Adults who have lost the index, middle and ring fingers of the right hand at the knuckles, but keep the thumb and little finger, often can't return to manual work. They can't hold a hammer, carry a bucket or steady a bolt. They need a partial hand finger prosthesis: three jointed fingers on a socket that fits the hand, against which the thumb can pinch.

It must be ready all day with nothing to charge. Each finger must take its own position round an uneven object and hold it. The wearer must be able to close and reopen the empty fingers without the other hand; letting go of a held object may take one touch of it. The other hand alone must be able to put the device on.

The maker is a mid-sized orthopaedic firm with machining, sheet, polymer printing, moulding and composite shops. It has regular suppliers for castings, forgings, stampings, extrusions, springs, heat treatment, coatings and standard hardware.

| Target or limit | Value |
|---|---|
| Volume | 500 hands a year, each from a scan |
| Finger length, knuckle axis to tip | 85, 90 and 85 mm, to match the other hand |
| Knuckle spacing | about 21 mm |
| End of the stump | 8 to 11 mm behind the knuckle axes |
| Mass, complete | 225 g |
| Load on any one finger, pinch or hook | 667 N |
| Straight pull on one finger's mount | 1,334 N |
| Life | 250,000 grips |
| Held positions per finger | at least 8 |
| Environment | sweat, rain, daily washing in soapy water |
| Skin contact | materials to pass ISO 10993-1 evaluation |
| Must carry | a sealed tracker tag, 31.9 mm across, 8 mm thick |
| Cost, made and assembled | under US$1,200 |

---

**What 667 N does to a finger**

The worst case is a pinch on the pad of the straight 90 mm finger. The load acts 82.2 mm from the knuckle axis: 667 × 0.0822 = 54.8 N m. It acts 43.2 mm from the middle joint (28.8 N m) and 16.2 mm from the end joint (10.8 N m). Knuckles 21 mm apart leave about 18 mm of width for each finger. These moments in that width decide most of the design.

**A knuckle without a pin**

A pin hinge on the natural axis is the obvious choice. The stump ends as little as 8 mm behind the axis and the liner takes 2 mm. A hinge eye of 5 mm radius then leaves 1 mm for its foot and the socket wall together, which can't carry 50 N m. Moving the hinge forward spoils the finger's length.

So the finger slides on a curved track, whose centre is the knuckle axis. The track runs from 11.7 to 15.3 mm radius and is 12.6 mm wide. The space inside it belongs to the socket. Tongues on the proximal phalanx run in grooves along both edges, with 0.12 mm of play on each curved face. The knuckle turns 80°.

**One movement for three joints**

Separate locks at each joint would have to be set one by one. Instead, two links make the outer joints follow the knuckle, by 92.5° at the middle joint and 63 to 64° at the end joint.

- Second link: its arm at the end joint is 5.19 mm, so it pulls 10,800 / 5.19 = 2.1 kN.
- First link: it balances the pinch and the second link's pull, (28.8 + 5.9) N m / 6.28 mm = 5.5 kN.

A steel cable for 5.5 kN would be about 3 mm thick and would have to bend round a radius of about 6 mm. It won't last 250,000 grips. Flat links of hardened 420 stainless, 2.5 and 2 mm thick, take its place. The first link's shank bears 5,500 / (2.9 × 2.5) = 759 MPa, against a yield of about 1,400; the links' life is still to be tested.

**Holding the grip**

The first link's pull adds to the knuckle moment: 54.8 + 5.5 × 5.62 = 86 N m. A friction brake at 15.3 mm radius would need 5.6 kN of friction, or 37 kN of clamping at a coefficient of 0.15. A ratchet needs no clamping.

Eleven positions, 6.5° apart, cover 0 to 65°. The pawl is one end of the button lever and stands against the teeth like a strut. Its thrust passes 12.6 mm from the axis, which gives 6.8 kN with the finger straight, and an estimated 7.8 kN in the worst lock. The line runs almost through the lever's pivot and the tooth faces stand square to it, so load doesn't lift the pawl. Even over the full tooth faces, 7,800 / (2 × 2.9 × 1.5) = 900 MPa, which rules out aluminium. Track and lever are 420, hardened to a yield of about 1,400 MPa.

**Letting go**

A press on the button frees a held object once the thumb has eased its squeeze. The empty hand needs another way: the wearer pushes the finger fully closed against a table. Past the last tooth, two ribs lift the pawl. The end of a channel in the track then swings a small prop under the lever, which holds it 9° up. The finger springs straight, and the channel's other end knocks the prop out. The prop's throw is 11°, so that the play of link, tongues and pins doesn't use it up.

The return spring lies round the middle joint's axle. Its 0.8 mm square wire has about 1.7 times the stiffness of round wire of that thickness. Wound up 95° when fitted, it gives about 50 N mm straight and 100 N mm closed.

**Light phalanges, hard joints**

The phalanges are pressed hardest where steel bears on them. The middle joint's axle carries 7.8 kN, half at each side: 3,900 / (6.5 × 1.7) = 353 MPa on the bush seat. The lever's 3 mm pin takes as much in the worst lock: 3,900 / (3 × 3.45) = 377 MPa. Grade 2 titanium yields at 275 MPa and fails. Grade 5 would hold, but its blocks cost more and mill more slowly. Steel is 2.8 times as heavy as aluminium. The cost aim and the mass settle on 7075-T6, which yields at about 500 MPa, milled from block and hard anodised. Milling sets the inside radii, and mating corners are relieved to pass them.

Aluminium is a poor bearing, so the middle joint has four hardened bushes and a hard-chromed axle. The end joint turns in a bought PTFE-lined bush. The knuckle's tongues are still drawn to run on light oil, which daily washing would take out of their open grooves. They should run dry, on hard anodising sealed with PTFE, but that isn't in the model yet.

**Getting the load into the hand**

Four M2 screws hold each track. If they also took the moment, each would carry 54,800 / 11.7 / 4 = 1.2 kN in shear, about 570 MPa on its thread, and their clearance holes wouldn't share it evenly. So the track has two keys that bear on ground bars of a cast stainless bracket. Each takes 54,800 / (2 × 10) = 2.74 kN over 16.5 mm², or 166 MPa, against a yield of about 230.

The bracket is buried in carbon laminate. At the neck of the palm band, about 103 mm from the load, the carbon is 5.2 mm thick and some 23 mm wide. If the hand takes no share, it bears 667 × 103 / 104 = 661 MPa, against about 900 for the tape. Nylon alone, at 45 MPa, would have to be 20 mm thick there.

Every socket is different, and a mould for each would be used once. A 0.8 mm nylon skin, printed from the scan, is both the outer surface and the form for the carbon. The bracket, tracks and knuckle parts stay the same for all hands, and only the middle and distal phalanges and second links change with finger length. That is where the cost aim shapes the layout.

**Against the skin**

A 1.6 mm silicone liner is moulded on a printed model of the hand. A zip lets the other hand close it, and a 0.8 mm silicone flap keeps the zip off the skin. Four M4 screws join liner and shell through flanged anchors. The tracker snaps into a pocket on the back.

Moulded rubber gives grip on fingertips and palm. Zip, tag, standard screws, lever dowels, prop pins and end bushes are bought. There are no cables or hoses.

**Assembly and service**

1. Press in the bushes and slide the proximal phalanx onto its track.
2. Fit the return spring, first link, prop and lever.
3. Add the second link, middle phalanx and distal phalanx, then snap on the pad.
4. Infuse the shell with its bracket, glue on the palm sheet, and fold in and screw down the liner.
5. Hook each track behind its palm bar, swing it back 12° and drive its four screws.

A finger comes off with those four screws. Pads and grip sleeves change without dismantling it.

**Check against the brief**

- Volume: to be tested, above all the milling time.
- Finger lengths: met, 85, 90 and 85 mm. Knuckle spacing: met, 20.8 and 21.2 mm. Stump: met, the liner is formed to a hand that ends 8 to 11 mm behind the axes, with a front 1.9 mm thick.
- Held positions: met, 11 against at least 8, set separately on each finger.
- Nothing to charge: met; the fingers have no drive, and the tag has its own cell. Letting go with one touch: to be tested, since friction on a loaded pawl holds the button until the grip is eased. Closing and reopening without the other hand: to be tested. Palm down in the first lock, the spring has only an estimated 4 to 12 N mm to spare; if friction takes that, it must be made stronger.
- Putting it on with one hand: to be tested.
- Mass: missed. The estimate is 257 g; steel in the joints is the price of the load rating. No cheap change saves 32 g, so release waits for the buyer's answer: will 257 g do, if the 667 N stays?
- 667 N: to be tested. The mean stresses above hold, but the edge of the first link's hole will yield locally; its fatigue life has to be worked out before release, and the eye enlarged if it falls short. The palm band may flex 11 to 18 mm if the hand takes no share; if that spoils the pinch, the band needs more carbon. The sums cover one loaded finger, not three at once.
- 1,334 N pull: to be tested, on the mount's keys, screws and laminate.
- 250,000 grips: to be tested, above all the return spring and the first link's eyes.
- Sweat and washing: to be tested. The joints are open, and hardened 420 resists salt less well than softer stainless grades. The tongues' oil has to give way to the PTFE seal, which adds a little cost, and both its wear on the track and its drag against the return spring have to be tested.
- Skin contact: to be tested.
- Tracker: met; a 27.5 mm lip holds the 31.9 mm tag.
- Cost: not costed; quotes and shop hours have to be added up against the US$1,200 before release. Common knuckle parts, aluminium phalanges and the printed skin serve it.

design.py (build123d, millimetres) builds the pieces and their assembly, and ends with product, the parts list, where each made piece names the folder of its shop programs. Its other words: bodies: what moves as one, the first standing still; joins: how the copies of a body hold; joints: a tree, each at 0 in the pose drawn; holds_by: the pair that keeps a setting, or hand, or load; order: each copy with the way it comes from, and how far; show: about six seconds of the product at work; stands: false if it is held, hung or bolted down; mounted: what a wall, door or bench holds; in_place: wound, tied or threaded where it sits; carries: the load of its use; yearly: how many are made in a year; spec: the ratings, loads, sizes and flows of such a product; drives: what moves each axis. Part 1 of 2:

FILE: design.py
"""Three-finger ratcheting partial hand prosthesis, right hand.

Finger pieces: x toward the fingertip, y along the hinges, z toward the back of the hand; the origin is the piece's own hinge.
Socket pieces: the same directions, y toward the thumb; the origin lies by the middle finger's knuckle.
"""
import functools
import math
from bisect import bisect
from itertools import accumulate

from build123d import *


def polar(radius, angle, centre=(0, 0)):
    return (centre[0] + radius * math.cos(math.radians(angle)), centre[1] + radius * math.sin(math.radians(angle)))


def flexed(point, angle, centre=(0, 0)):
    """A point of the side view, turned toward the palm about a hinge."""
    dx, dz = point[0] - centre[0], point[1] - centre[1]
    return polar(math.hypot(dx, dz), math.degrees(math.atan2(dz, dx)) - angle, centre)


def follows(anchor, turn, hinge, lug):
    """How far a link flexes the next phalanx about hinge, when its anchor has gone round the origin by turn."""
    length = math.dist(anchor, (hinge + lug[0], lug[1]))
    x, z = flexed(anchor, -turn)
    span, arm = math.hypot(hinge - x, z), math.hypot(*lug)
    spread = math.acos((span ** 2 + arm ** 2 - length ** 2) / (2 * span * arm))
    return 180 + math.degrees(math.atan2(z, hinge - x) - spread + math.atan2(lug[1], lug[0]))


# ---- Fingers
PROXIMAL = 39  # knuckle centre to middle joint
SIZES = {85: (24, 22), 90: (27, 24)}  # finger size: middle and distal phalanx
FINGERS = {  # size, knuckle centre on the socket, fan toward the thumb, roll
    "index": (85, (-1.5, 21, -1.5), 2, -3),
    "middle": (90, (1.2, 0, 0), -4, 0),
    "ring": (85, (-2, -20.5, -1), -9, 3),
}
RATED = 667
KNUCKLE_RANGE = 80  # the phalanx then lies flush with the palm end of the track, and the fingertip just clears the palm
RUN = 0.05  # play of a running face
SIDE = 0.1  # side play in a fork
LEAD_IN, SEAT_LEAD_IN = 0.3, 0.15  # chamfer of journals, and of the seats of bushes and pins
TIGHT = {2: 0.015, 3: 0.015, 4: 0.01, 5.5: 0.02, 6.5: 0.02}  # by diameter: a pressed pin, barrel or bush is so much over its hole in aluminium
M6_OVER, H8_UNDER = 0.005, 0.01  # an ISO 8734 dowel (m6) is so much over its size, and the shaft for an ISO 3547 bush (h8) so much under
EYE_PLAY, BOND = 0.08, 0.05  # an eye is so much over its pin's size, a bore over a bonded stud
PIN_1, PIN_2, LINK_PIN_L, KNUCKLE_PIN_L = 3, 2, 8, 6  # hardened pins of the first and the second link, ground to their press fit
LINK_1_T, LINK_2_T, SHANK = 2.5, 2, 1.45
SLOT_1, SLOT_2 = LINK_1_T / 2 + SIDE, LINK_2_T / 2 + SIDE  # half width of the slot that a link runs in
EYE_1, EYE_2 = 3.25, 1.75

# Knuckle track: radii, half widths, and angles from the straight finger toward the back of the hand
TRACK_IN, TRACK_OUT, TRACK_HALF, TRACK_CORNER = 11.7, 15.3, 6.3, 2
TRACK_BACK, TRACK_PALM = 57, -111
BELLY_R, BELLY_START = 10, -4  # the track is deeper where it bends most, round the first link's pin
KEY_FACE, KEY_R, KEY_T, KEY_ROOT, KEY_PLAY = 2.2, 9.4, 1.2, 0.8, 0.02  # a key beside each pair of screws bears on the bracket and takes the finger's moment
GROOVE_R, GROOVE_W, GROOVE_FLOOR, GROOVE_END, GROOVE_BEVEL = 13.25, 2.1, 4.8, 31, 0.6  # the grooves run on light oil
TONGUE_PLAY, TONGUE_END, TONGUE_ROOT = 0.12, 29, 0.8  # more play than the track moves in hardening; the tongues stop short of the grooves' ends
LOCKS, LOCK_PITCH, FIRST_TOOTH, TOOTH_R, TOOTH_FACE, TOOTH_ROOT = 11, 6.5, 30.5, 16.6, 1.5, 0.5
STRUT, BACKLASH = 23, 0.1  # lean of the pawl's line of thrust, and its play; the teeth stand square to it
STOP_WALL = 3.6  # the first tooth is higher than the pawl can lift with all its play, and stops the straight finger
LANE_IN, LANE_OUT = 1.5, 4.4  # the two rows of teeth
RIB_R, RIB_OUT, RIB_START, RIB_END = 17.5, 4, -44, -84  # the ribs lift the pawl past the last lock
CHANNEL_R, CHANNEL_HALF, LAND_R, BACK_PAD_R = 14.5, 2.35, 16.4, 16.6
SLOT_END = -72  # centre of the slot's round end
SCREW_ANGLES, SCREW_HALF, SCREW_TOP, SCREW_WAIST = (45, -94), 2.8, 14.4, (2.4, 15.6)  # waist: width and floor of the recess between the screws at the back
SCREW_D, SCREW_PITCH, SCREW_L, SCREW_HEAD, SCREW_HOLE, SCREW_SINK = 2, 0.4, 5, 3.8, 2.2, 4  # ISO 14581 M2 x 5, T6
PIN_SEAT, PIN_MOUTH = PIN_1 + 0.005, PIN_1 + 0.1  # hardened steel grips the link's pin with less interference; the mouth guides it in, and lets the hone run out
ANCHOR_1 = polar(12.7, 8.5)  # the first link's pin in the track, well off dead centre so that the spring brings the finger home

# Proximal phalanx. Rows: x, half width, palm, back, fullness above and below
PROXIMAL_ROWS = [(9, 9.9, -7.6, 10.4, (4.6, 6)), (15, 9.5, -7.8, 9, (4.4, 5.6)), (21, 7.7, -8, 7.7, (3, 3.3)),
                 (27, 7.5, -8.3, 7.1, (2.7, 2.7)), (33, 7.6, -8.3, 7, (2.9, 2.6)), (41, 7.6, -8, 7.5, (3.3, 2.6))]
FACET, BASE_BACK, BASE_PALM = 9, 34, -32
BASE_X, TONGUE_GAP = 15.9, (-0.8, 3.5)  # room for the cutter that shapes the tongues, and for the link's pin to pass
HOLLOW_HALF, HOLLOW_FLOOR, HOLLOW_ROOF, HOLLOW_END = 2.2, -7.1, -0.2, 32.5
HOLLOW_LEDGE, HOLLOW_WIDE = -3.6, 4.1  # above the prop's hub the hollow is wider
WELL_END, WELL_FLOOR, CROSS_BAR, PALM_END = 27.6, 3, (-3.9, -2.6), (25.8, -8.6)  # cross bar: its underside, and the notch for the first link
KNUCKLE_R, KNUCKLE_HALF, SPRING_HALF = 4.9, 6.2, 4.4
THRUST_R, THRUST = 4.2, 0.5  # a raised thrust face on each side, so that the knuckle clears the fork's round corners
BOSS_R, BOSS_HALF, BOSS_END = 6.75, KNUCKLE_PIN_L / 2, -12  # it holds the second link's pin
SCOOP, SCOOP_R = (34.6, 0, 10), 4.5
ANCHOR_2 = polar(4.9, 18)  # the second link's pin, from the middle joint

# Button lever and release prop
PIVOT, PIVOT_D, PIVOT_L, HUB_R, KNOCK_OUT = (24.2, 3.5), 3, 12, 2.5, 1.2  # ISO 8734 hardened dowel pin, in a blind hole
PAWL_HALF, NECK_HALF, SHOULDER_X, LEVER_GAP = 4.3, 2.4, 21.4, 0.2
SHOULDER_ROOM, NECK_BEVEL = 0.9, 0.8  # the walls beside the lever's neck are bevelled, and clear the radii that the mill leaves on the lever
BUTTON_X, BUTTON_R, BUTTON_RIM, BUTTON_TOP, BUTTON_UNDER, BUTTON_FLOOR, BUTTON_RANGE = 30.3, 4.8, 7, 8.2, 5.8, 3.9, 12.5
NOTCH_X, NUB, NUB_R = 15.6, (19, 3.7), 0.55  # underside of the lever
LEVER_SPRING = {"wire": 0.2, "outer": 3, "active_coils": 8, "free_length": 9.2}  # light, so that a press frees the pawl before it curls the finger
SPRING_SEAT_D, SPRING_FLOOR, SPRING_ROOF = 3.2, 1.3, 6.8
PROP, PROP_T, PROP_HUB, PROP_THROW, PROP_LIFT = (22.5, -5.5), 0.8, 1.45, 11, 9  # throw and lift take up the play of link, tongues and pins
PROP_RANGE = (-2.5, 14)  # it has travel to spare at both ends, so that it never takes the finger's load
FOOT, FOOT_R, HEAD_FRONT, HEAD_BACK, HORN_ARM, HORN_R = (15.25, -1.2), 0.6, 115, 123, 7.4, 0.8
PROP_PIN, PROP_EYE, PROP_PIN_L, PIN_WALL = 1.5, 1.6, 8, 0.3  # ISO 8752 spring pin, in a blind hole
PROP_SPRING = {"wire": 0.25, "outer": 2.3, "active_coils": 6, "free_length": 5.2}  # presses the prop to the wall, so that friction keeps it where the track put it

MIDDLE_BORE, END_BORE, WAIST = 5, 4, 4.1  # the long barrel is waisted under the return spring
CHROME = 0.01  # on the long barrel, so that it doesn't gall in its steel bushes
BUSH_SEAT, BUSH_L = 6.5, KNUCKLE_HALF - SPRING_HALF  # a hardened bush in each of the middle joint's four walls, pressed in wet with sealant
END_BUSH_D, END_BUSH_L, END_BUSH_PLAY = 5.5, 6, 0.04  # ISO 3547 wrapped bush in the end joint's tongue, and its play as fitted
CAP_R, CAP_T, CAP_RIM, CAP_RECESS = 5.5, 0.8, 0.5, 5.75
STUD_HOLE, STUD_L = 2.5, 2.5  # a cap's stud is bonded into the barrel
COIL, COIL_R, COIL_PITCH, COIL_TURNS, COIL_PRELOAD = (-1, -0.2), 3.7, 0.81, 9, 95  # the coil lies off centre, clear of the second link
COIL_WIRE, WIRE_CORNER, SPRING_ROOM = 0.8, 0.12, 4.3  # square wire, which stores more in the same room
NEAR_LEG, FAR_LEG = 3.4, 6

# Middle and distal phalanges
MIDDLE_CHEEK, MIDDLE_ROOM, BOSS_ROOM, HOOD_GAP = 8, 5.1, 6.95, 0.15
CHEEK_ROOT, CHEEK_ROOT_R = (5.4, -2.4), 3.2  # where the cheeks run into the body
KEEL = -8.8  # the palm side flares from the cheeks down to the lug, and carries the first link's pull across
CORE_HALF, CORE_FLOOR, CORE_ROOF, CORE_CORNER, CORE_END = 1.7, -3.55, 4.4, 1.6, 17.8
LUG_1, LUG_2, BEAD_HALF = (7.2, -8.9), (2.8, -6.3), LINK_PIN_L / 2
BEAD_1, BEAD_1_R = (LUG_1[0] - 0.4, LUG_1[1]), 3.3  # the bead is thicker on the side that the link pulls to
BACK_SLOT, PALM_SLOT, LUG_STEP = 12, 12.2, -6.6
LUG_SLOPE = 25  # the lug's shoulder falls away, and passes the proximal phalanx's cross bar near full flexion
TONGUE_R, TONGUE_HALF, TAB_HALF, TAB_X = 4.3, END_BUSH_L / 2, 1.8, 1.6
DISTAL_CHEEK, DISTAL_R, DISTAL_ROOM = 5.5, 5.3, 4.9
DISTAL_HOLLOW = (3, -3, 3.2)  # half width, floor and roof; it ends just short of the pad
TIP_HALF, TIP_ROUND, NAIL_L, NAIL_Z, NAIL_T, NAIL_LIP = DISTAL_CHEEK, 8, 11, 3.9, 1.1, 0.4
PAD_L, PAD_Z, PAD_LIP, PAD_ROOF = 14.5, -0.4, 1.3, 2.6
PAD_POST_D, PAD_POST_X, PAD_POST_END, PAD_GRIP = 4.2, -7.8, -3.2, 0.2
POST_NECK, POST_GROOVE = 2, 1.6  # two grooves leave the post a head, behind which the pad snaps
SLEEVE_T, SLEEVE_GRIP, RIB_DEPTH, RIB_GAP = 1.6, 0.2, 0.5, 0.7

# ---- Socket. Rows: x, little-finger side, thumb side, palm, back, fullness
SOCKET_ROWS = [(-114, -34, 36, -23, 23, 2.4), (-101, -39, 36, -24, 23.5, 2.5), (-88, -45, 37, -24, 24, 2.6), (-72, -50, 37, -22, 24, 2.8),
               (-54, -55, 36.5, -18, 24, 2.9), (-38, -52, 35.5, -15.5, 23, 3), (-22, -44, 34, -15.5, 21, 3.2), (-10, -39, 33.5, -15.5, 18.5, 3.6)]
NOSE_ROWS = [(-2, -35.5, 33.5, -15, 16, 4), (4, -34, 33.5, -13.5, 13, 4), (9, -33, 33, -10, 9.5, 4), (12, -31.5, 31.5, -6, 5, 3.6), (13.2, -29, 29.5, -3, 1.5, 3)]
STUMP_ROWS = [(-16, -38, 31, -9.9, 17.5, 3.3), (-12, -35, 29, -8.3, 16.2, 3.2), (-9, -30, 25, -5.2, 9.5, 2.7), (-8, -25, 20, -3, 3, 2.5)]
HAND_ROWS = [(-16.8, -36.6, 29.5, -8.2, 16, 3.3), (-13.1, -33.7, 27.7, -6.9, 14.7, 3.2), (-10.7, -28.9, 23.9, -4.3, 8.7, 2.7), (-9.9, -24, 19, -2.5, 2, 2.5)]
SOCKET_MID, SHELL_T, LINER_T, SHEET_T = -1, 2, 1.6, 1.2
PALM_T = {-72: 2.4, -54: 3.6, -38: 5.8, -22: 6}  # by row: the palm band thickens toward its neck, where a pinch bends it most
CUFF = [(-112, -28), (-99, 28)]
OPENINGS = {  # a point inside the hand, and the rim
    "thumb": ((-58, -12, 13), [(-88, 34, -5), (-91, 28, -12), (-89, 15, -19), (-86, 2, -21), (-75, -7, -20), (-62, -10, -18), (-49, -7, -15),
                               (-36, 2, -14), (-26, 12, -14), (-25, 23, -12), (-27, 32, -5), (-28, 32, 4), (-38, 32, 9), (-60, 32, 11), (-79, 34, 6)]),
    "little finger": ((-38, -16, 2), [(-37, -49, -9), (-33, -39, -14), (-29, -30, -15), (-23, -26, -15), (-14, -28, -12), (-7, -35, -5),
                                     (-13, -38, 7), (-21, -34, 14), (-31, -31, 17), (-40, -34, 15), (-46, -42, 10), (-46, -52, 0)]),
    "window": ((-62, -8, 16), [(-84, -40, -9), (-78, -36, -14), (-67, -36, -16), (-58, -41, -14), (-55, -48, -10), (-63, -50, -5), (-77, -45, -4)]),
}
WINDOW_RIM = 1.16  # the shell's window is so much larger than the liner's
SHELL_SPLIT = 3
SHELL_PALM = [(-104, -36), (-104, -26), (-101, -15), (-94, -9.5), (-85, -9), (-73, -11), (-62, -14), (-48, -11), (-33, -3), (-22, 9), (-20, 20), (-22.5, 31)]
SHELL_HEEL = [(-104, -36), (-98, -33), (-84, -34), (-69, -38), (-59, -45), (-50, -51)]
SHELL_BACK = [(-15, -39), (-24, -31), (-30, -21), (-32, -8), (-32, 8), (-29, 22), (-22.5, 31)]
POCKET_R, POCKET_HALF, POCKET_ENDS = TRACK_IN - 0.25, FACET + 0.2, (-118, TRACK_BACK + 1.5)  # the track clears the shell, and seats on the bracket's bosses
LINK_RELIEF, BELLY_RELIEF, HOOK_RELIEF = (-64, 30), (-40, 38), (-124, -102)  # room for the first link, for the track's belly and for its hook
SHEET_RIM = [(-13, -22), (-22, -23.5), (-29.5, -28), (-34.5, -38), (-38.5, -47), (-47, -50), (-51, -41), (-60, -33), (-72, -31.5), (-81, -31.5),
             (-85, -26), (-85, -19), (-79, -14), (-68, -15), (-53, -15), (-36, -7.5), (-25, 1), (-18.5, 11), (-17.5, 21), (-19.5, 31)]
SHEET_FRONT = [(-20, 40), (6, 40), (6, 31), (-10.3, 30.5), (-10.5, 12), (-8.5, -2), (-10.5, -12)]
SHEET_TOP, TREAD_PITCH, TREAD_SIDE, TREAD_H = -3, 3, 2.8, 0.35
SHELL_SCREWS = [((-25, -19, 0), (0, 0, 1)), ((-21, 12, 0), (0, 0, 1)), ((-93, -22, 0), (0, 0, -1)), ((-90, 0, 2), (0, -1, 0))]  # from, toward
ANCHOR_D, ANCHOR_FLATS, ANCHOR_L, ANCHOR_THREAD, ANCHOR_PITCH = 6.6, 5.5, 4, 4, 0.7  # its flats stand in the shell, so that it can't turn
ANCHOR_FLANGE, ANCHOR_T, ANCHOR_HOLES, ANCHOR_HOLE, ANCHOR_CIRCLE = 14, 0.6, 4, 2, 10.6  # the silicone bonds to the flange and runs through its holes
ANCHOR_PLAY, ANCHOR_COVER, SEAT_D, SEAT_H = 0.4, 0.7, 9.2, 0.1  # a flat seat under each screw's head
TAG, TAG_D, TAG_T, TAG_FACE, TAG_LIP = (-66, -12, 21.3), 31.9, 8, 26, 27.5
ZIP_END, ZIP_TOP, ZIP_LEAN, ZIP_HALF, SLIDER_X = (-35, 19.9, 17.9), (-101, 23.9, 17.1), 24, 4.8, 53  # ZIP_HALF: the slot that the slider runs in
ZIP_TAPE, ZIP_COIL, ZIP_PITCH, SLIDER_L, SLIDER_HALF, SLIDER_T = 0.6, (4.2, 1.3), 1.5, 10, 4.2, 0.9  # a no. 3 coil zip
ZIP_BURIED, ZIP_DROOP, ZIP_COVER = 5, 1.5, 0.7  # so much of each tape lies in the silicone, following the cuff's curve
GUARD_ROOM, GUARD_T, GUARD_HALF, GUARD_SLIT = 1.3, 0.8, 13, 0.3  # a flap of the liner lies under the slider's way and laps the far side, so that the zip never meets skin
STRAP_IN, STRAP_OUT, STRAP_HALF, BOSS_D, RODS = 7.8, 9.1, 4.7, 4.2, (1.3, 1.4)  # mounting bracket, laminated into the shell
BAR_BEVEL = 0.6  # a bar joins each pair of bosses, and the track's key bears on its face; the bevel clears the key's root
SKIN_T, NOSE_FLOOR, NOSE_START = 0.8, -10, -15.5  # the printed wall outside the carbon; floor and end of the hollow in the knuckle cap
PACKING_R, PACKING_ENDS = 7.2, (-143, 70)  # the carbon round the bracket

# ---- Worked out
PIP = (PROXIMAL, 0)
BUSH_Y = (KNUCKLE_HALF - BUSH_L / 2, KNUCKLE_HALF + SIDE + BUSH_L / 2)  # in the knuckle, and in the cheek, where it stands proud and keeps the cap off the aluminium
LONG_BARREL = (MIDDLE_BORE - RUN - CHROME, BUSH_Y[1] + BUSH_L / 2 + RUN)  # diameter and half length; it floats in its bushes
SHORT_BARREL = (END_BORE - H8_UNDER, DISTAL_CHEEK + SIDE)  # it is pressed into the cheeks
END_SEAT = round(SHORT_BARREL[0] - TIGHT[END_BORE], 2)
PIVOT_SEAT = round(PIVOT_D + M6_OVER - TIGHT[PIVOT_D], 2)  # reamed under size, so that every dowel is tight
LINK_PIN = (PIN_1 + TIGHT[PIN_1], LINK_PIN_L)  # diameter and length
KNUCKLE_PIN, END_LINK_PIN = [(PIN_2 + TIGHT[PIN_2], length) for length in (KNUCKLE_PIN_L, LINK_PIN_L)]
HINGE_BUSH = (MIDDLE_BORE, BUSH_SEAT + TIGHT[BUSH_SEAT], BUSH_L)  # bore, diameter and length
END_BUSH = (SHORT_BARREL[0] + END_BUSH_PLAY, END_BUSH_D + TIGHT[END_BUSH_D], END_BUSH_L)
PIP_RANGE = follows(ANCHOR_1, KNUCKLE_RANGE, PROXIMAL, LUG_1)
DIP_RANGE = {size: follows(ANCHOR_2, PIP_RANGE, middle, LUG_2) for size, (middle, _) in SIZES.items()}
PROP_Y = HOLLOW_HALF - PROP_T  # the prop lies beside the first link
HEAD_R = math.dist(flexed(NUB, PROP_LIFT, PIVOT), PROP) - NUB_R
LUG_1_AT = (PROXIMAL + LUG_1[0], LUG_1[1])
ANCHOR_2_AT = (PROXIMAL + ANCHOR_2[0], ANCHOR_2[1])
COIL_AT = (PROXIMAL + COIL[0], COIL[1])
BRACKET_PULL = sum(SCREW_ANGLES) / 2
ROD_R = (STRAP_IN + STRAP_OUT) / 2
HAND = Location(Plane((0, 0, 91), x_dir=(0, 0, -1), z_dir=(0, 1, 0)))


def station(finger):
    """A finger's place on the socket."""
    _, centre, fan, roll = FINGERS[finger]
    return Pos(*centre) * Rot(0, 0, fan) * Rot(roll, 0, 0)


def at(point, y=0):
    return Pos(point[0], y, point[1])


def radial(radius, angle, y=0):
    """A place on the track, with z pointing outward."""
    return at(polar(radius, angle), y) * Rot(0, 90 - angle, 0)


# ---- Sketches and lofts
def outline(*corners):
    """A polygon; a corner (x, y, r) is rounded."""
    with BuildSketch(mode=Mode.PRIVATE) as sketch:
        with BuildLine():
            Polyline(*[c[:2] for c in corners], close=True)
        make_face()
        for x, y, r in [c for c in corners if len(c) > 2]:
            fillet(sketch.vertices().sort_by_distance((x, y, 0))[0], r)
    face = sketch.face()
    return face if face.normal_at().Z > 0 else -face


def slab(x0, x1, y0, y1, r=0):
    return outline(*[(x, y, r) if r else (x, y) for x, y in ((x0, y0), (x1, y0), (x1, y1), (x0, y1))])


def disc(centre, radius):
    return Face(Wire.make_circle(radius, Plane((*centre, 0))))


def sector(inner, outer, start, end, centre=(0, 0)):
    with BuildSketch(mode=Mode.PRIVATE) as sketch:
        with BuildLine():
            for r in (inner, outer):
                ThreePointArc(*[polar(r, a, centre) for a in (start, (start + end) / 2, end)])
            for a in (start, end):
                Line(polar(inner, a, centre), polar(outer, a, centre))
        make_face()
    face = sketch.face()
    return face if face.normal_at().Z > 0 else -face


def arm(a, ra, b, rb):
    """Two circles and the tangents between them."""
    way = math.degrees(math.atan2(b[1] - a[1], b[0] - a[0]))
    off = math.degrees(math.acos((ra - rb) / math.dist(a, b)))
    with BuildSketch(mode=Mode.PRIVATE) as sketch:
        with BuildLine():
            ThreePointArc(*[polar(ra, way + t, a) for t in (off, 180, -off)])
            ThreePointArc(*[polar(rb, way + t, b) for t in (off, 0, -off)])
            for t in (off, -off):
                Line(polar(ra, way + t, a), polar(rb, way + t, b))
        make_face()
    face = sketch.face()
    return face if face.normal_at().Z > 0 else -face


def flowing(curve, *corners):
    """A smooth curve, closed by straight lines through the corners."""
    with BuildSketch(mode=Mode.PRIVATE) as sketch:
        with BuildLine():
            Spline(*curve)
            Polyline(curve[-1], *corners, curve[0])
        make_face()
    return sketch.face()


def across(sketch, near=0, far=20, mode=Mode.ADD):
    """Extrudes a side view along the hinges, from near to far on both sides of the finger."""
    for start, amount in [(near, far - near), (-far, far - near)] if near else [(-far, 2 * far)]:
        extrude(Plane.XZ.offset(start) * sketch, amount=amount, dir=(0, -1, 0), mode=mode)


def upward(sketch, low, high, mode=Mode.ADD):
    """Extrudes a plan view from one height to another."""
    extrude(Plane.XY.offset(low) * sketch, amount=high - low, dir=(0, 0, 1), mode=mode)


def along(sketch, start, end, mode=Mode.ADD):
    """Extrudes a cross section (y, z) along the finger."""
    extrude(Plane.YZ.offset(start) * sketch, amount=end - start, dir=(1, 0, 0), mode=mode)


def between(sketch, start, end, mode=Mode.ADD):
    """Extrudes a side view from one y to another."""
    extrude(Plane.XZ.offset(-start) * sketch, amount=end - start, dir=(0, 1, 0), mode=mode)


def lead_in(centre, d, y, size=SEAT_LEAD_IN):
    """Chamfers the mouth of a cross hole in the face at y."""
    with Locations(at(centre, y) * Rot(math.copysign(90, -y), 0, 0)):
        Cone(d / 2 - size, d / 2 + size, 2 * size, align=(Align.CENTER, Align.CENTER, Align.MAX), mode=Mode.SUBTRACT)


def hinge_bore(centre, d, half):
    """The seat of a bush or a barrel, with a lead-in at both faces."""
    across(disc(centre, d / 2), mode=Mode.SUBTRACT)
    for y in (half, -half):
        lead_in(centre, d, y)


def section(x, y0, y1, z0, z1, above, below, mid):
    """The outline across x, widest at height mid. Fullness 2 is an ellipse, 6 nearly a rectangle."""
    y, half, edges = (y0 + y1) / 2, (y1 - y0) / 2, []
    for high, power in ((z1 - mid, above), (z0 - mid, below)):
        turns = [k * math.pi / 400 for k in range(401)]
        rise = [abs(math.sin(t)) ** (2 / power) if 0 < k < 400 else 0 for k, t in enumerate(turns)]
        fine = [Vector(x, y + half * math.copysign(abs(math.cos(t)) ** (2 / power), math.cos(t)), mid + high * r) for t, r in zip(turns, rise)]
        run = [0, *accumulate((b - a).length for a, b in zip(fine, fine[1:]))]
        spots = [(bisect(run, s := run[-1] * k / 12) - 1, s) for k in range(1, 12)]
        points = [fine[0], *(fine[i] + (fine[i + 1] - fine[i]) * ((s - run[i]) / (run[i + 1] - run[i])) for i, s in spots), fine[-1]]
        ways = [Vector(0, 0, math.copysign(run[-1] / 12, way * high)) for way in (1, -1)]
        edges.append(Edge.make_spline(points, ways, parameters=list(range(13)), scale=False))
    return Wire(edges)


def even(rows, count):
    """Rows at even steps, on curves that pass through the given ones and never overshoot them."""
    steps = [math.hypot(b[0] - a[0], max(abs(v - u) for u, v in zip(a[1:5], b[1:5]))) for a, b in zip(rows, rows[1:])]
    rates = [[(v - u) / h for u, v in zip(a, b)] for a, b, h in zip(rows, rows[1:], steps)]
    slopes = [rates[0], *([2 * p * q / (p + q) if p * q > 0 else 0 for p, q in zip(a, b)] for a, b in zip(rates, rates[1:])), rates[-1]]
    out = []
    for i in range(count):
        s, k = i * sum(steps) / (count - 1), 0
        while k < len(steps) - 1 and s > steps[k]:
            s, k = s - steps[k], k + 1
        t, h = s / steps[k], steps[k]
        out.append([(1 + 2 * t) * (1 - t) ** 2 * a + t * (1 - t) ** 2 * h * p + t * t * (3 - 2 * t) * b + t * t * (t - 1) * h * q
                    for a, b, p, q in zip(rows[k], rows[k + 1], slopes[k], slopes[k + 1])])
    return out


def grown(rows, by):
    """The rows of a surface that lies so far outside."""
    def slope(k, i):
        a, b = rows[max(k - 1, 0)], rows[min(k + 1, len(rows) - 1)]
        return min(math.hypot(1, (b[i] - a[i]) / (b[0] - a[0])), 1.5)
    return [(r[0], *(r[i] + by * slope(k, i) * (-1 if i % 2 else 1) for i in range(1, 5)), *r[5:]) for k, r in enumerate(rows)]


def phalanx_skin(rows, by=0, mid=0.3):
    rows = grown([(x, -half, half, palm, back, *fullness) for x, half, palm, back, fullness in rows], by)
    return Solid.make_loft([section(*r, mid) for r in even(rows, 12 if len(rows) < 8 else 24)])


def socket_skin(rows):
    return Solid.make_loft([section(*r, r[5], SOCKET_MID) for r in even(rows, 26)])


def middle_rows(size):
    end = SIZES[size][0]
    collar = [(-1, 8.15, KEEL, 7.7, (3.7, 2.9)), (1.9, 8.15, KEEL, 7.6, (3.6, 2.9)), (3.8, 8.15, KEEL, 6.8, (3.2, 2.9))]
    return [*collar, (6.5, 8, KEEL, 6.4, (2.9, 2.8)), (end - 14, 6.7, -7.6, 5.8, (2.5, 2.5)),
            (end - 9, 6, -5.6, 5.5, (2.5, 2.5)), (end - 3, 6, -5.3, 5.5, (2.7, 2.6)), (end + 3, 5.8, -5.2, 5.4, (3, 2.6))]


def distal_rows(size):
    end = SIZES[size][1]
    return [(-1, 5.7, -5.3, 5.4, (5, 3)), (4, 5.7, -5.3, 5.2, (5, 2.8)), (end - PAD_L, 5.6, -5.2, 4.8, (5, 2.6)), (end - 8, 5.6, -5, 4.4, (5, 2.6)), (end + 1, 5.6, -5, 4.3, (5, 2.6))]


def tip_plan(end, start, inset=0):
    """The fingertip from above: straight sides and a half ellipse."""
    with BuildSketch(mode=Mode.PRIVATE) as plan:
        with Locations((end - TIP_ROUND, 0)):
            Ellipse(TIP_ROUND - inset, TIP_HALF - inset)
        add(slab(end - 3 * TIP_ROUND, end - TIP_ROUND, -TIP_ROUND, TIP_ROUND), mode=Mode.SUBTRACT)
        add(slab(start, end - TIP_ROUND, inset - TIP_HALF, TIP_HALF - inset))
    return plan.face()


def pad_plug(end, gap=0):
    with BuildSketch(mode=Mode.PRIVATE) as plug:
        add(tip_plan(end, end - PAD_L + 1 + gap, PAD_LIP + gap))
        fillet(plug.vertices().group_by(Axis.X)[0], 1.6)
    return plug.face()


# ---- Finger pieces
def tooth(k):
    """Tip and root of the k-th lock: the pawl stands against the face between them."""
    tip = polar(TOOTH_R, FIRST_TOOTH)
    return flexed(tip, k * LOCK_PITCH), flexed(polar(-TOOTH_FACE, 90 - STRUT, tip), k * LOCK_PITCH)


def channel_ends():
    """Where the channel's end walls touch the prop's foot, with the finger straight and fully flexed."""
    back = FOOT[1] + FOOT_R + RUN
    palm = flexed(flexed(FOOT, PROP_THROW, PROP), KNUCKLE_RANGE)
    return back, polar(FOOT_R + RUN, SCREW_ANGLES[1] - 90, palm)


def beside(angle, radius, offset):
    """The point at that radius which lies so far on the palm side of a pair of screws."""
    return polar(radius, angle - math.degrees(math.asin(offset / radius)))


def track_profile():
    """The arc, with its belly and its two keys: the one ends the belly, and the other hooks behind the bracket at the palm end."""
    (back, palm), face = SCREW_ANGLES, KEY_FACE + KEY_PLAY
    heel = TRACK_OUT * math.sin(math.radians(palm - TRACK_PALM))
    roots = [beside(angle, TRACK_IN, face) for angle in SCREW_ANGLES]
    ramp = [polar(TRACK_IN, BELLY_START - math.degrees(math.acos(BELLY_R / TRACK_IN))), polar(BELLY_R, BELLY_START)]
    key = [beside(back, BELLY_R, face + 2 * KEY_T), beside(back, KEY_R, face + KEY_T), beside(back, KEY_R, face)]
    hook = [beside(palm, KEY_R + KEY_T, heel), beside(palm, KEY_R, face + KEY_T), beside(palm, KEY_R, face)]
    with BuildSketch(mode=Mode.PRIVATE) as profile:
        with BuildLine():
            RadiusArc(polar(TRACK_OUT, TRACK_BACK), polar(TRACK_OUT, TRACK_PALM), TRACK_OUT)
            Polyline(polar(TRACK_OUT, TRACK_PALM), *hook, roots[1])
            RadiusArc(roots[1], ramp[0], -TRACK_IN)
            Line(*ramp)
            RadiusArc(ramp[1], key[0], -BELLY_R)
            Polyline(*key, roots[0])
            RadiusArc(roots[0], polar(TRACK_IN, TRACK_BACK), -TRACK_IN)
            Line(polar(TRACK_IN, TRACK_BACK), polar(TRACK_OUT, TRACK_BACK))
        make_face()
        for corner, r in [(roots[0], KEY_ROOT), (roots[1], KEY_ROOT), (ramp[0], 3.2), (key[0], 3.2)]:
            fillet(profile.vertices().sort_by_distance((*corner, 0))[0], r)
    face = profile.face()
    return face if face.normal_at().Z > 0 else -face


def make_track(pin_hole=PIN_SEAT):
    back, palm = channel_ends()
    first_root = tooth(0)[1]
    with BuildPart() as track:
        across(track_profile(), far=TRACK_HALF)
        # two rows of teeth, which end in the lifting ribs
        teeth = [p for k in range(LOCKS) for p in (tooth(k)[0], (*tooth(k)[1], TOOTH_ROOT))] + [tooth(LOCKS)[0]]
        across(outline(*teeth, polar(TRACK_OUT - 0.1, RIB_START - 3), (0, 0), polar(TOOTH_R, FIRST_TOOTH + 4)) - disc((0, 0), CHANNEL_R), LANE_IN, LANE_OUT)
        rib = outline(tooth(LOCKS)[0], polar(RIB_R + 0.6, RIB_START - 3.5), polar(22, -65), polar(22, RIB_END + 8), polar(RIB_R, RIB_END), polar(TRACK_OUT - 0.5, RIB_END - 3), (0, 0))
        across(rib & sector(CHANNEL_R, RIB_R, RIB_END - 5, 0), CHANNEL_HALF, RIB_OUT)
        across(rib & sector(CHANNEL_R, LAND_R, RIB_END - 5, SLOT_END), far=CHANNEL_HALF)
        top = ANCHOR_1[1] + EYE_1 + SLOT_1
        across(sector(CHANNEL_R, LAND_R, 0, FIRST_TOOTH + 2) & slab(0, 20, top, 20), far=LANE_IN)
        # raised pad for the screws at the back, whose front is the stop wall
        pad = [polar(STOP_WALL, 90 - STRUT, first_root), polar(BACK_PAD_R, SCREW_ANGLES[0]), polar(TRACK_OUT - 0.2, TRACK_BACK)]
        across(flowing(pad, polar(CHANNEL_R, TRACK_BACK), polar(CHANNEL_R, FIRST_TOOTH), polar(0.3, 90 - STRUT, first_root)), far=TRACK_HALF)
        # guide grooves, open at the palm end, with a bevel that clears the tongue's root
        groove = sector(GROOVE_R - GROOVE_W / 2, GROOVE_R + GROOVE_W / 2, TRACK_PALM - 5, GROOVE_END) + disc(polar(GROOVE_R, GROOVE_END), GROOVE_W / 2)
        across(groove, GROOVE_FLOOR, mode=Mode.SUBTRACT)
        for way in (1, -1):
            rim, edge = GROOVE_R + GROOVE_W / 2, way * TRACK_HALF
            bevel = outline((rim - 0.1, edge - way * (GROOVE_BEVEL + 0.1)), (rim + GROOVE_BEVEL + 0.1, edge + way * 0.1), (rim - 0.1, edge + way * 0.1))
            revolve(Rot(0, -GROOVE_END, 0) * bevel, Axis.Y, GROOVE_END - TRACK_PALM + 5, mode=Mode.SUBTRACT)
        # channel between the ribs, which runs on beside one row of teeth for the prop's foot
        channel = outline((10, back), (22, back), (22, -22), polar(5, SCREW_ANGLES[1], palm), polar(-5, SCREW_ANGLES[1], palm)) - disc((0, 0), CHANNEL_R)
        between(channel, 0, CHANNEL_HALF, Mode.SUBTRACT)
        between(channel & sector(5, 22, TRACK_PALM, FIRST_TOOTH - LOCKS * LOCK_PITCH), -CHANNEL_HALF, 0, Mode.SUBTRACT)
        # round-ended slot for the first link, and the through hole for its pin
        way, end = SCREW_ANGLES[1], polar(CHANNEL_R, SLOT_END)
        across(outline((5, top - SLOT_1), (22, top - SLOT_1), (22, -22), polar(5, way, end), polar(-6, way, end)), far=SLOT_1, mode=Mode.SUBTRACT)
        with Locations(at((TRACK_OUT, top - SLOT_1)) * Rot(0, 90, 0), at(end) * Rot(0, 90 - way, 0)):
            Cylinder(SLOT_1, TRACK_OUT, mode=Mode.SUBTRACT)
        across(disc(ANCHOR_1, pin_hole / 2), mode=Mode.SUBTRACT)
        across(disc(ANCHOR_1, PIN_MOUTH / 2), LINK_PIN_L / 2, mode=Mode.SUBTRACT)
        # sunk screws and rounded corners at both ends
        for angle, end in zip(SCREW_ANGLES, (TRACK_BACK, TRACK_PALM)):
            for y in (SCREW_HALF, -SCREW_HALF):
                with Locations(radial(SCREW_TOP + (SCREW_SINK - SCREW_HEAD) / 2, angle, y)):
                    Cylinder(SCREW_HOLE / 2, 8, mode=Mode.SUBTRACT)
                    Cone(0, SCREW_SINK / 2, SCREW_SINK / 2, align=(Align.CENTER, Align.CENTER, Align.MAX), mode=Mode.SUBTRACT)
                    Cylinder(SCREW_SINK / 2, 3, align=(Align.CENTER, Align.CENTER, Align.MIN), mode=Mode.SUBTRACT)
            reach = TRACK_OUT * math.sin(math.radians(angle - end)) + math.copysign(0.1, angle - end)
            corners = slab(0, 2 * reach, -8, 8) - slab(-reach, reach, -TRACK_HALF - 0.05, TRACK_HALF + 0.05, TRACK_CORNER)
            extrude(radial(KEY_R - 1, angle) * corners, amount=10, dir=(math.cos(math.radians(angle)), 0, math.sin(math.radians(angle))), mode=Mode.SUBTRACT)
        with Locations(radial(SCREW_WAIST[1], SCREW_ANGLES[0])):
            Box(SCREW_WAIST[0], 2 * SCREW_HALF, 3, align=(Align.CENTER, Align.CENTER, Align.MIN), mode=Mode.SUBTRACT)
    return track.part


def base_room():
    """The room for the track between the cheeks of the proximal phalanx. It leaves the tongues, with a radius at every loaded root."""
    wall, lip, rim = TRACK_HALF + SIDE, GROOVE_FLOOR + SIDE, GROOVE_R + GROOVE_W / 2 - TONGUE_PLAY
    with BuildPart(mode=Mode.PRIVATE) as tongues:
        for way in (1, -1):
            tongue = outline(*[(r, way * y, *root) for r, y, *root in [(KEY_R, lip), (rim, lip), (rim, wall, TONGUE_ROOT), (rim + 1, wall), (rim + 1, FACET), (KEY_R, FACET)]])
            revolve(Rot(0, -TONGUE_END, 0) * tongue, Axis.Y, TONGUE_END - BASE_PALM + 5)
        across(slab(0, 20, *TONGUE_GAP), mode=Mode.SUBTRACT)
    with BuildPart(mode=Mode.PRIVATE) as room:
        upward(slab(0, BASE_X, -wall, wall, TONGUE_ROOT), -12, 12)
        add(tongues.part, mode=Mode.SUBTRACT)
    return room.part

def make_proximal():
    tongue = GROOVE_W / 2 - TONGUE_PLAY
    stop = [flexed((PROXIMAL + MIDDLE_ROOM, z), PIP_RANGE, PIP) for z in (3, KEEL - 0.2)]  # the middle phalanx lands here
    pawl_room, neck_room, rear = PAWL_HALF + LEVER_GAP, NECK_HALF + 0.15, COIL_AT[0] - SPRING_ROOM
    with BuildPart() as phalanx:
        add(phalanx_skin(PROXIMAL_ROWS))
        across(outline((0, 0), polar(25, BASE_PALM), (PALM_END[0] - 2, -11), PALM_END, stop[1], stop[0], (PROXIMAL, -3), (PROXIMAL, 14), polar(25, BASE_BACK))
               - disc((0, 0), GROOVE_R - tongue), far=FACET, mode=Mode.INTERSECT)
        # the base straddles the track
        add(base_room(), mode=Mode.SUBTRACT)
        way_in = PIN_1 / 2 + SIDE
        between(arm(ANCHOR_1, way_in, (ANCHOR_1[0] - 3, ANCHOR_1[1]), way_in), -10, 0, Mode.SUBTRACT)  # way in for the link's pin
        for way in (1, -1):
            upward(slab(BASE_X - 2, RIB_R - 0.6, way * (CHANNEL_HALF - 0.15), way * (RIB_OUT + 0.2), 0.8), -12, 0, Mode.SUBTRACT)
        # knuckle, between the recesses for the middle phalanx's cheeks
        cheek = arm(PIP, CAP_RECESS, flexed((PROXIMAL + CHEEK_ROOT[0], CHEEK_ROOT[1]), PIP_RANGE, PIP), CHEEK_ROOT_R + 0.6)
        across(cheek + slab(PROXIMAL - 3, PROXIMAL + 3, 0, 12) + slab(PROXIMAL - 2, PROXIMAL + 3, -12, 0), KNUCKLE_HALF, mode=Mode.SUBTRACT)
        across(slab(PROXIMAL - 1.5, PROXIMAL + 3, -12, 0), mode=Mode.SUBTRACT)
        across(disc(PIP, KNUCKLE_R), far=KNUCKLE_HALF)
        across(slab(PROXIMAL - 1.5, PROXIMAL + 8, -8, 12) - disc(PIP, THRUST_R), KNUCKLE_HALF - THRUST, mode=Mode.SUBTRACT)
        across(sector(3, BOSS_R, BOSS_END, 100, PIP), far=BOSS_HALF)
        # open to the palm round the return spring, with a slot for the second link
        leg = spring_legs()[1][0] + 1
        over_leg = polar(SPRING_ROOM, leg, COIL_AT)
        mouth = outline((rear, -12), (rear, COIL_AT[1]), over_leg, polar(5, leg - 90, over_leg), (PROXIMAL, -12))
        across(disc(COIL_AT, SPRING_ROOM) + mouth + slab(PROXIMAL, PROXIMAL + 8, -12, -1), far=SPRING_HALF, mode=Mode.SUBTRACT)
        across(slab(ANCHOR_2_AT[0] - EYE_2 - SLOT_2, PROXIMAL + 8, -2, 8), far=SLOT_2, mode=Mode.SUBTRACT)
        # hollow for the first link and the prop, and room for the teeth
        upward(slab(BASE_X - 3, WELL_END, -HOLLOW_HALF, HOLLOW_HALF, 1.6), HOLLOW_FLOOR, 12, Mode.SUBTRACT)
        along(slab(-pawl_room - 0.2, pawl_room + 0.2, HOLLOW_FLOOR, 1.6, 1.6), BASE_X - 1, RIB_R + 0.4, Mode.SUBTRACT)
        upward(slab(BASE_X - 3, RIB_R + 0.4, -pawl_room - 0.2, pawl_room + 0.2, 1.6), 0, 12, Mode.SUBTRACT)
        along(slab(-HOLLOW_HALF, HOLLOW_HALF, HOLLOW_FLOOR, HOLLOW_ROOF, 2.05), BASE_X, HOLLOW_END, Mode.SUBTRACT)
        along(slab(-HOLLOW_WIDE, HOLLOW_WIDE, HOLLOW_LEDGE, HOLLOW_ROOF, 1.55), BASE_X + 1, HOLLOW_END, Mode.SUBTRACT)
        upward(slab(PALM_END[0], HOLLOW_END, -SPRING_HALF, SPRING_HALF, 1.1), -12, CROSS_BAR[1], Mode.SUBTRACT)
        across(slab(HOLLOW_END - 3, PROXIMAL, -12, CROSS_BAR[0]), far=SPRING_HALF, mode=Mode.SUBTRACT)
        across(slab(HOLLOW_END - 3, PROXIMAL, -12, CROSS_BAR[1]), far=SLOT_1 + 0.1, mode=Mode.SUBTRACT)
        # well for the lever, seat of the lever spring, scoop for the fingertip that presses the button
        shoulder = SHOULDER_X + SHOULDER_ROOM
        upward(slab(BASE_X - 3, shoulder, -pawl_room, pawl_room, 1.1), WELL_FLOOR, 12, Mode.SUBTRACT)
        upward(slab(SHOULDER_X - 1, WELL_END, -neck_room, neck_room, 1.1), PIVOT[1] - HUB_R - LEVER_GAP, 12, Mode.SUBTRACT)
        bevels = [(shoulder, neck_room + NECK_BEVEL), (shoulder + NECK_BEVEL, neck_room), (PIVOT[0] + NECK_BEVEL, neck_room), (WELL_END, neck_room + NECK_BEVEL)]
        upward(outline(*bevels, *[(x, -y) for x, y in reversed(bevels)]), PIVOT[1] + PIVOT_D / 2, 12, Mode.SUBTRACT)
        upward(disc((BUTTON_X + LEVER_GAP, 0), BUTTON_R + 2 * LEVER_GAP), BUTTON_FLOOR, 12, Mode.SUBTRACT)
        upward(disc((BUTTON_X, 0), SPRING_SEAT_D / 2), SPRING_FLOOR, 12, Mode.SUBTRACT)
        with Locations(Pos(*SCOOP) * Rot(90, 0, 0)):
            Sphere(SCOOP_R, mode=Mode.SUBTRACT)
        hinge_bore(PIP, BUSH_SEAT, KNUCKLE_HALF)
        # each pin goes in through a wider mouth until it meets the end of its hole; a dowel's hole is vented, and it can be knocked out
        for centre, d, length, mouth in cross_pins():
            between(disc(centre, d / 2), -length / 2, 12, Mode.SUBTRACT)
            between(disc(centre, mouth / 2), length / 2, 12, Mode.SUBTRACT)
        for centre in (PIVOT, ANCHOR_2_AT):
            across(disc(centre, KNOCK_OUT / 2), mode=Mode.SUBTRACT)
    return phalanx.part


def cross_pins():
    """The pins in the proximal phalanx: centre, hole, length, and the hole's mouth."""
    return [(PIVOT, PIVOT_SEAT, PIVOT_L, PIVOT_D + 0.2), (ANCHOR_2_AT, PIN_2, KNUCKLE_PIN_L, PIN_2 + 0.1), (PROP, PROP_PIN, PROP_PIN_L, PROP_PIN + 0.3)]


def make_lever():
    nose, next_tip = polar(BACKLASH, -STRUT, tooth(0)[1]), tooth(1)[0]
    throat = (next_tip[0] + 0.5, next_tip[1] + 0.15)
    with BuildPart() as lever:
        add(phalanx_skin(PROXIMAL_ROWS))
        side = outline(polar(5, 90 - STRUT, nose), (*nose, TOOTH_ROOT + 0.02), (*throat, 1), (SHOULDER_X + 0.5, WELL_FLOOR + 0.3), (PIVOT[0] + 1.5, PIVOT[1]), (BUTTON_X - 2.8, BUTTON_UNDER),
                       (BUTTON_X, BUTTON_UNDER), (BUTTON_X, 12))
        across(side + disc(PIVOT, HUB_R), mode=Mode.INTERSECT)
        upward(outline((10, -PAWL_HALF), (SHOULDER_X, -PAWL_HALF, 1), (SHOULDER_X, -NECK_HALF), (BUTTON_X - 3, -NECK_HALF), (BUTTON_X - 3, NECK_HALF),
                       (SHOULDER_X, NECK_HALF), (SHOULDER_X, PAWL_HALF, 1), (10, PAWL_HALF)), 0, 12, Mode.INTERSECT)
        # domed button; the far end of its underside lands flat on the floor of its recess
        with BuildSketch(Plane.XZ.shift_origin((BUTTON_X, 0, 0))):
            with BuildLine():
                Polyline((0, BUTTON_TOP), (0, BUTTON_UNDER), (BUTTON_R, BUTTON_UNDER), (BUTTON_R, BUTTON_RIM))
                TangentArc((0, BUTTON_TOP), (BUTTON_R, BUTTON_RIM), tangent=(1, 0))
            make_face()
        revolve(axis=Axis((BUTTON_X, 0, 0), (0, 0, 1)))
        across(outline(*[flexed(p, -BUTTON_RANGE, PIVOT) for p in ((BUTTON_X, BUTTON_FLOOR), (40, BUTTON_FLOOR), (40, 0))]), mode=Mode.SUBTRACT)
        upward(disc((BUTTON_X, 0), SPRING_SEAT_D / 2), 0, SPRING_ROOF, Mode.SUBTRACT)
        # forked pawl; under it, beside the first link, the nub that rests on the prop
        upward(slab(10, NOTCH_X, -LANE_IN - 0.1, LANE_IN + 0.1, 1.1), 0, 12, Mode.SUBTRACT)
        x, z = NUB
        neck = outline((x - NUB_R, z), (x + NUB_R, z), (x + NUB_R, z + 1, 0.6), (PIVOT[0] - 2, WELL_FLOOR + 0.3), (PIVOT[0], z + 2), (x - NUB_R, z + 2))
        between(neck + disc(NUB, NUB_R), SLOT_1 + 0.1, NECK_HALF)
        across(disc(PIVOT, (PIVOT_D + EYE_PLAY) / 2), mode=Mode.SUBTRACT)
    return lever.part


def prop_outline():
    """A stem whose head stands under the lifted lever, a foot that the track pushes, and a horn that stops on the lever's hub."""
    to_hub = math.dist(PROP, PIVOT)
    off = math.acos((to_hub ** 2 + HORN_ARM ** 2 - (HUB_R + HORN_R) ** 2) / (2 * to_hub * HORN_ARM))
    horn = polar(HORN_ARM, math.degrees(math.atan2(PIVOT[1] - PROP[1], PIVOT[0] - PROP[0]) + off) + PROP_RANGE[1], PROP)
    stem = outline(polar(PROP_HUB - 0.2, HEAD_FRONT - 90, PROP), polar(HEAD_R - 1, HEAD_FRONT, PROP), polar(HEAD_R - 1, HEAD_BACK, PROP), polar(PROP_HUB - 0.2, HEAD_BACK + 90, PROP))
    foot = arm(FOOT, FOOT_R - 0.2, (PROP[0] - 2.3, FOOT[1] + 0.2), FOOT_R + 0.1) + disc(FOOT, FOOT_R)
    return arm(PROP, PROP_HUB, horn, HORN_R) + stem + sector(HEAD_R - 2, HEAD_R, HEAD_FRONT, HEAD_BACK, PROP) + foot


def make_prop():
    with BuildPart() as prop:
        between(prop_outline(), PROP_Y, HOLLOW_HALF)
        across(disc(PROP, PROP_EYE / 2), mode=Mode.SUBTRACT)
    return prop.part


def link_outline(bar, eyes, radius, blend):
    """A bar between two eyes, blended into them."""
    with BuildSketch(mode=Mode.PRIVATE) as link:
        add([bar, *[disc(centre, radius) for centre in eyes]])
        corners = [v for v in link.vertices() if bar.faces()[0].outer_wire().distance_to(v) < 1e-4 and any(abs(math.dist((v.X, v.Y), c) - radius) < 1e-4 for c in eyes)]
        fillet(corners, blend)
    return link.face()


def first_link_outline():
    return link_outline(arm(ANCHOR_1, SHANK, LUG_1_AT, SHANK), (ANCHOR_1, LUG_1_AT), EYE_1, 4)


def make_first_link():
    with BuildPart() as link:
        across(first_link_outline(), far=LINK_1_T / 2)
        for centre in (ANCHOR_1, LUG_1_AT):
            across(disc(centre, (PIN_1 + EYE_PLAY) / 2), mode=Mode.SUBTRACT)
    return link.part


def second_link_eyes(size):
    return ANCHOR_2, (SIZES[size][0] + LUG_2[0], LUG_2[1])


def second_link_outline(size):
    """Its belly runs straight along the line of pull, and is hollowed just enough for the return spring; its hump shows in the slot on the back."""
    start, end = second_link_eyes(size)
    way = math.degrees(math.atan2(end[1] - start[1], end[0] - start[0]))
    off_line = lambda along_line, above: polar(above, way + 90, polar(along_line, way, start))
    back = [polar(1, 160, start), (6.6, 7.6, 2.6), (*off_line(13, 1.1), 8), polar(1, way + 90, end)]
    under = [polar(1, way - 90, end), (*off_line(8.3, -1), 3), (*off_line(4.3, 0.65), 4.4), off_line(0, -1.5)]
    return link_outline(outline(*back, *under), (start, end), EYE_2, 1.5)


def make_second_link(size):
    with BuildPart() as link:
        across(second_link_outline(size), far=LINK_2_T / 2)
        for centre in second_link_eyes(size):
            across(disc(centre, (PIN_2 + EYE_PLAY) / 2), mode=Mode.SUBTRACT)
    return link.part


def lug(centre, radius, foot):
    """The bead that holds a link's pin, on its web."""
    edge = 0.6
    across(arm(centre, radius - 0.1, foot, 0.9) + arm(centre, radius - 0.15, (centre[0] + 0.1, foot[1] + 1), radius - 0.1), far=BEAD_HALF - 0.05)
    bead = outline((0, -BEAD_HALF), (radius, -BEAD_HALF, edge), (radius, BEAD_HALF, edge), (0, BEAD_HALF))
    add(at(centre) * Rot(0, -60, 0) * Solid.revolve(bead, 360, Axis.Y))


def lug_hole(centre, d):
    """The pin is as long as the bead, and is pressed in flush."""
    across(disc(centre, d / 2), mode=Mode.SUBTRACT)
    across(disc(centre, d / 2 + SEAT_LEAD_IN), BEAD_HALF, mode=Mode.SUBTRACT)
    for y in (BEAD_HALF, -BEAD_HALF):
        lead_in(centre, d, y)


def make_middle(size):
    end = SIZES[size][0]
    dip, fork = (end, 0), KNUCKLE_HALF + SIDE
    with BuildPart() as phalanx:
        add(phalanx_skin(middle_rows(size)))
        across(outline((HOOD_GAP, 12), (HOOD_GAP, -5), (MIDDLE_ROOM, CHEEK_ROOT[1] - CHEEK_ROOT_R, 1), (MIDDLE_ROOM, -12), (end - 10.2, -12), (end - 7.6, -5), (end - 4.4, -2),
                       (end + TAB_X, -2), (end + TAB_X, 12)), far=MIDDLE_CHEEK, mode=Mode.INTERSECT)
        lug(BEAD_1, BEAD_1_R, (11.2, -5.6))
        # fork round the proximal knuckle
        across(disc((0, 0), CAP_R - 0.1) + arm((0, 0), CAP_R - 0.2, CHEEK_ROOT, CHEEK_ROOT_R), fork, MIDDLE_CHEEK)
        step = (MIDDLE_ROOM, LUG_STEP)
        across(disc((0, 0), MIDDLE_ROOM) + outline((-6, 0), (MIDDLE_ROOM, 0), step, polar(12, 180 + LUG_SLOPE, step)), far=fork, mode=Mode.SUBTRACT)
        across(disc((0, 0), BOSS_ROOM) & slab(-1, 8, -1.7, 8), far=BOSS_HALF + 0.5, mode=Mode.SUBTRACT)
        along(slab(-CORE_HALF, CORE_HALF, CORE_FLOOR, CORE_ROOF, CORE_CORNER), 0, CORE_END, Mode.SUBTRACT)
        # tongue of the end joint, with the tapered tab that stops it straight
        across(disc(dip, CAP_RECESS) + slab(end - 3, end + 4, 0, 12), TONGUE_HALF, mode=Mode.SUBTRACT)
        for way in (1, -1):
            upward(outline((end - TAB_X, way * TONGUE_HALF), (end + TAB_X, way * TAB_HALF), (end + 4, way * TAB_HALF), (end + 4, way * TONGUE_HALF)), 0, 12, Mode.SUBTRACT)
        across(disc(dip, TONGUE_R), far=TONGUE_HALF)
        # slots for the links
        upward(slab(-3, BACK_SLOT, -SLOT_2 - 0.1, SLOT_2 + 0.1, SLOT_2), 0, 12, Mode.SUBTRACT)
        upward(slab(PALM_SLOT, end + 8, -SLOT_2, SLOT_2, LINK_2_T / 2), -12, 0, Mode.SUBTRACT)
        across(slab(0, PALM_SLOT + 2, -14, LUG_1[1] + EYE_1 + 0.2), far=SLOT_1, mode=Mode.SUBTRACT)
        hinge_bore((0, 0), BUSH_SEAT, MIDDLE_CHEEK)
        hinge_bore(dip, END_BUSH_D, TONGUE_HALF)
        lug_hole(LUG_1, PIN_1)
    return phalanx.part


def post_grooves(end):
    """Side view of the two grooves under the head of the pad's post."""
    r, z = POST_GROOVE / 2, PAD_Z - POST_GROOVE / 2 - RUN
    first, second = [arm((end + PAD_POST_X + way * (POST_NECK / 2 + r), z), r, (end + PAD_POST_X + way * PAD_POST_D, z), r) for way in (1, -1)]
    return first + second


def make_distal(size):
    end = SIZES[size][1]
    fork = TONGUE_HALF + SIDE
    with BuildPart() as phalanx:
        add(phalanx_skin(distal_rows(size)))
        upward(tip_plan(end, 0), -9, 9, Mode.INTERSECT)
        across(slab(-1, 2.5, -9, -2), mode=Mode.SUBTRACT)
        across(disc((0, 0), DISTAL_R), fork, DISTAL_CHEEK)
        lug(LUG_2, EYE_2 + 0.1, (5.5, -4.4))
        # room for the tongue, with a flat bottom
        across((disc((0, 0), DISTAL_ROOM) & slab(-6, DISTAL_ROOM - 0.2, -6, 6)) + slab(-6, TAB_X + HOOD_GAP, 0, 9) + slab(-6, 0.9, -9, 0), far=fork, mode=Mode.SUBTRACT)
        along(slab(-DISTAL_HOLLOW[0], *DISTAL_HOLLOW, 2.05), 0, end - PAD_L - 0.8, Mode.SUBTRACT)
        across(slab(-1, LUG_2[0] + EYE_2 + 1.6, -12, LUG_2[1] + EYE_2 + 0.5), far=SLOT_2, mode=Mode.SUBTRACT)
        # nail, which stands out a little over the tip
        upward(disc((end - NAIL_L + 14, 0), 14), NAIL_Z, 9, Mode.SUBTRACT)
        upward(slab(end - TIP_ROUND, end + 2, -8, 8) - Pos(-NAIL_LIP, 0) * tip_plan(end, 0), -9, NAIL_Z - NAIL_T, Mode.SUBTRACT)
        # pocket, lip and headed post for the pad
        across(slab(end - PAD_L, end + 2, -9, PAD_Z), mode=Mode.SUBTRACT)
        upward(pad_plug(end), PAD_Z - 1, PAD_ROOF, Mode.SUBTRACT)
        upward(disc((end + PAD_POST_X, 0), PAD_POST_D / 2), PAD_POST_END, PAD_ROOF)
        across(post_grooves(end), mode=Mode.SUBTRACT)
        hinge_bore((0, 0), END_SEAT, DISTAL_CHEEK)
        lug_hole(LUG_2, PIN_2)
    return phalanx.part


def pad_dome():
    """The pad's outside, which leaves a bright rim of the phalanx bare; x = 0 at the fingertip."""
    rows = [(-PAD_L - 1, 5.2, -5.2, 5, (2, 2.6)), (-8, 5, -5.2, 5, (2, 2.5)), (-5, 4.5, -4.8, 4.5, (2, 2.4)), (-2.5, 3.2, -3.7, 3.5, (2, 2.3)), (-1.2, 1.7, -2.1, 2.2, (2, 2.1)), (-0.8, 0.7, -0.8, 1.2, (2, 2))]
    return phalanx_skin(rows)


def pad_socket():
    """The room for the post in the pad, a little tight on it."""
    with BuildPart(mode=Mode.PRIVATE) as room:
        upward(disc((PAD_POST_X, 0), (PAD_POST_D - PAD_GRIP) / 2), PAD_POST_END - 0.2, PAD_ROOF + 1)
        across(post_grooves(0), mode=Mode.SUBTRACT)
    return room.part


def make_pad():
    with BuildPart() as pad:
        add(pad_dome())
        across(slab(-PAD_L + RUN, 1, -9, PAD_Z), mode=Mode.INTERSECT)
        upward(pad_plug(0, -RUN), PAD_Z, PAD_ROOF - 0.1)
        add(pad_socket(), mode=Mode.SUBTRACT)
    return pad.part


def cap_profile():
    return [(0, -CAP_T), (CAP_R - 0.3, -CAP_RIM), (CAP_R, 0.3 - CAP_RIM), (CAP_R, 0)]


def barrel_profile(d, half):
    """Radius and height of a barrel's outside, from one end to the other; z = 0 in the middle."""
    r = d / 2
    waist = [(r, SPRING_HALF + 0.2), (WAIST / 2, SPRING_HALF - 0.7)] * (d > WAIST)
    upper = [(r - LEAD_IN, half), (r, half - LEAD_IN), *waist]
    return upper + [(radius, -z) for radius, z in reversed(upper)]


def stud_hole_depth(d, half):
    """The waisted barrel stays solid in the middle; the other is bored through."""
    return STUD_L + 0.3 if d > WAIST else half + 0.5


def make_barrel(d, half):
    with BuildPart() as barrel:
        with BuildSketch(Plane.XZ):
            add(outline((0, half), *barrel_profile(d, half), (0, -half)))
        revolve(axis=Axis.Z)
        with Locations(Pos(0, 0, half), Pos(0, 0, -half) * Rot(180, 0, 0)):
            CounterSinkHole(STUD_HOLE / 2, STUD_HOLE / 2 + 0.2, stud_hole_depth(d, half), counter_sink_angle=90)
    return barrel.part


def bush_profile(bore, d, length):
    """Radius and height of a bush's wall, with a lead-in on both outer edges."""
    r, half = d / 2, length / 2
    return [(bore / 2, half), (r - SEAT_LEAD_IN, half), (r, half - SEAT_LEAD_IN), (r, SEAT_LEAD_IN - half), (r - SEAT_LEAD_IN, -half), (bore / 2, -half)]


def make_bush(bore, d, length):
    with BuildPart() as bush:
        with BuildSketch(Plane.XZ):
            add(outline(*bush_profile(bore, d, length)))
        revolve(axis=Axis.Z)
    return bush.part


def make_hinge_cap():
    r = (STUD_HOLE - BOND) / 2
    with BuildPart() as cap:
        with BuildSketch(Plane.XZ):
            add(outline(*cap_profile(), (r, 0), (r, STUD_L - LEAD_IN), (r - LEAD_IN, STUD_L), (0, STUD_L)))
        revolve(axis=Axis.Z)
    return cap.part


def spring_legs():
    """For each leg: the angle at which it leaves the coil, its length and its y. The near one bears on the proximal phalanx, the far one on the middle."""
    def leaves(wall, leg):
        return math.degrees(math.acos(wall / math.hypot(COIL_R + COIL_WIRE / 2, leg)) - math.atan2(leg, COIL_R + COIL_WIRE / 2))
    near, far = 180 - abs(leaves(SPRING_ROOM, NEAR_LEG)), abs(leaves(MIDDLE_ROOM - COIL[0], FAR_LEG))
    half = (COIL_TURNS + (near - far) / 360) * COIL_PITCH / 2
    return (near, NEAR_LEG, -half), (far, FAR_LEG, half)


def spring_tips():
    return [(*polar(leg, angle + way, polar(COIL_R, angle, COIL_AT)), y) for (angle, leg, y), way in zip(spring_legs(), (90, -90))]
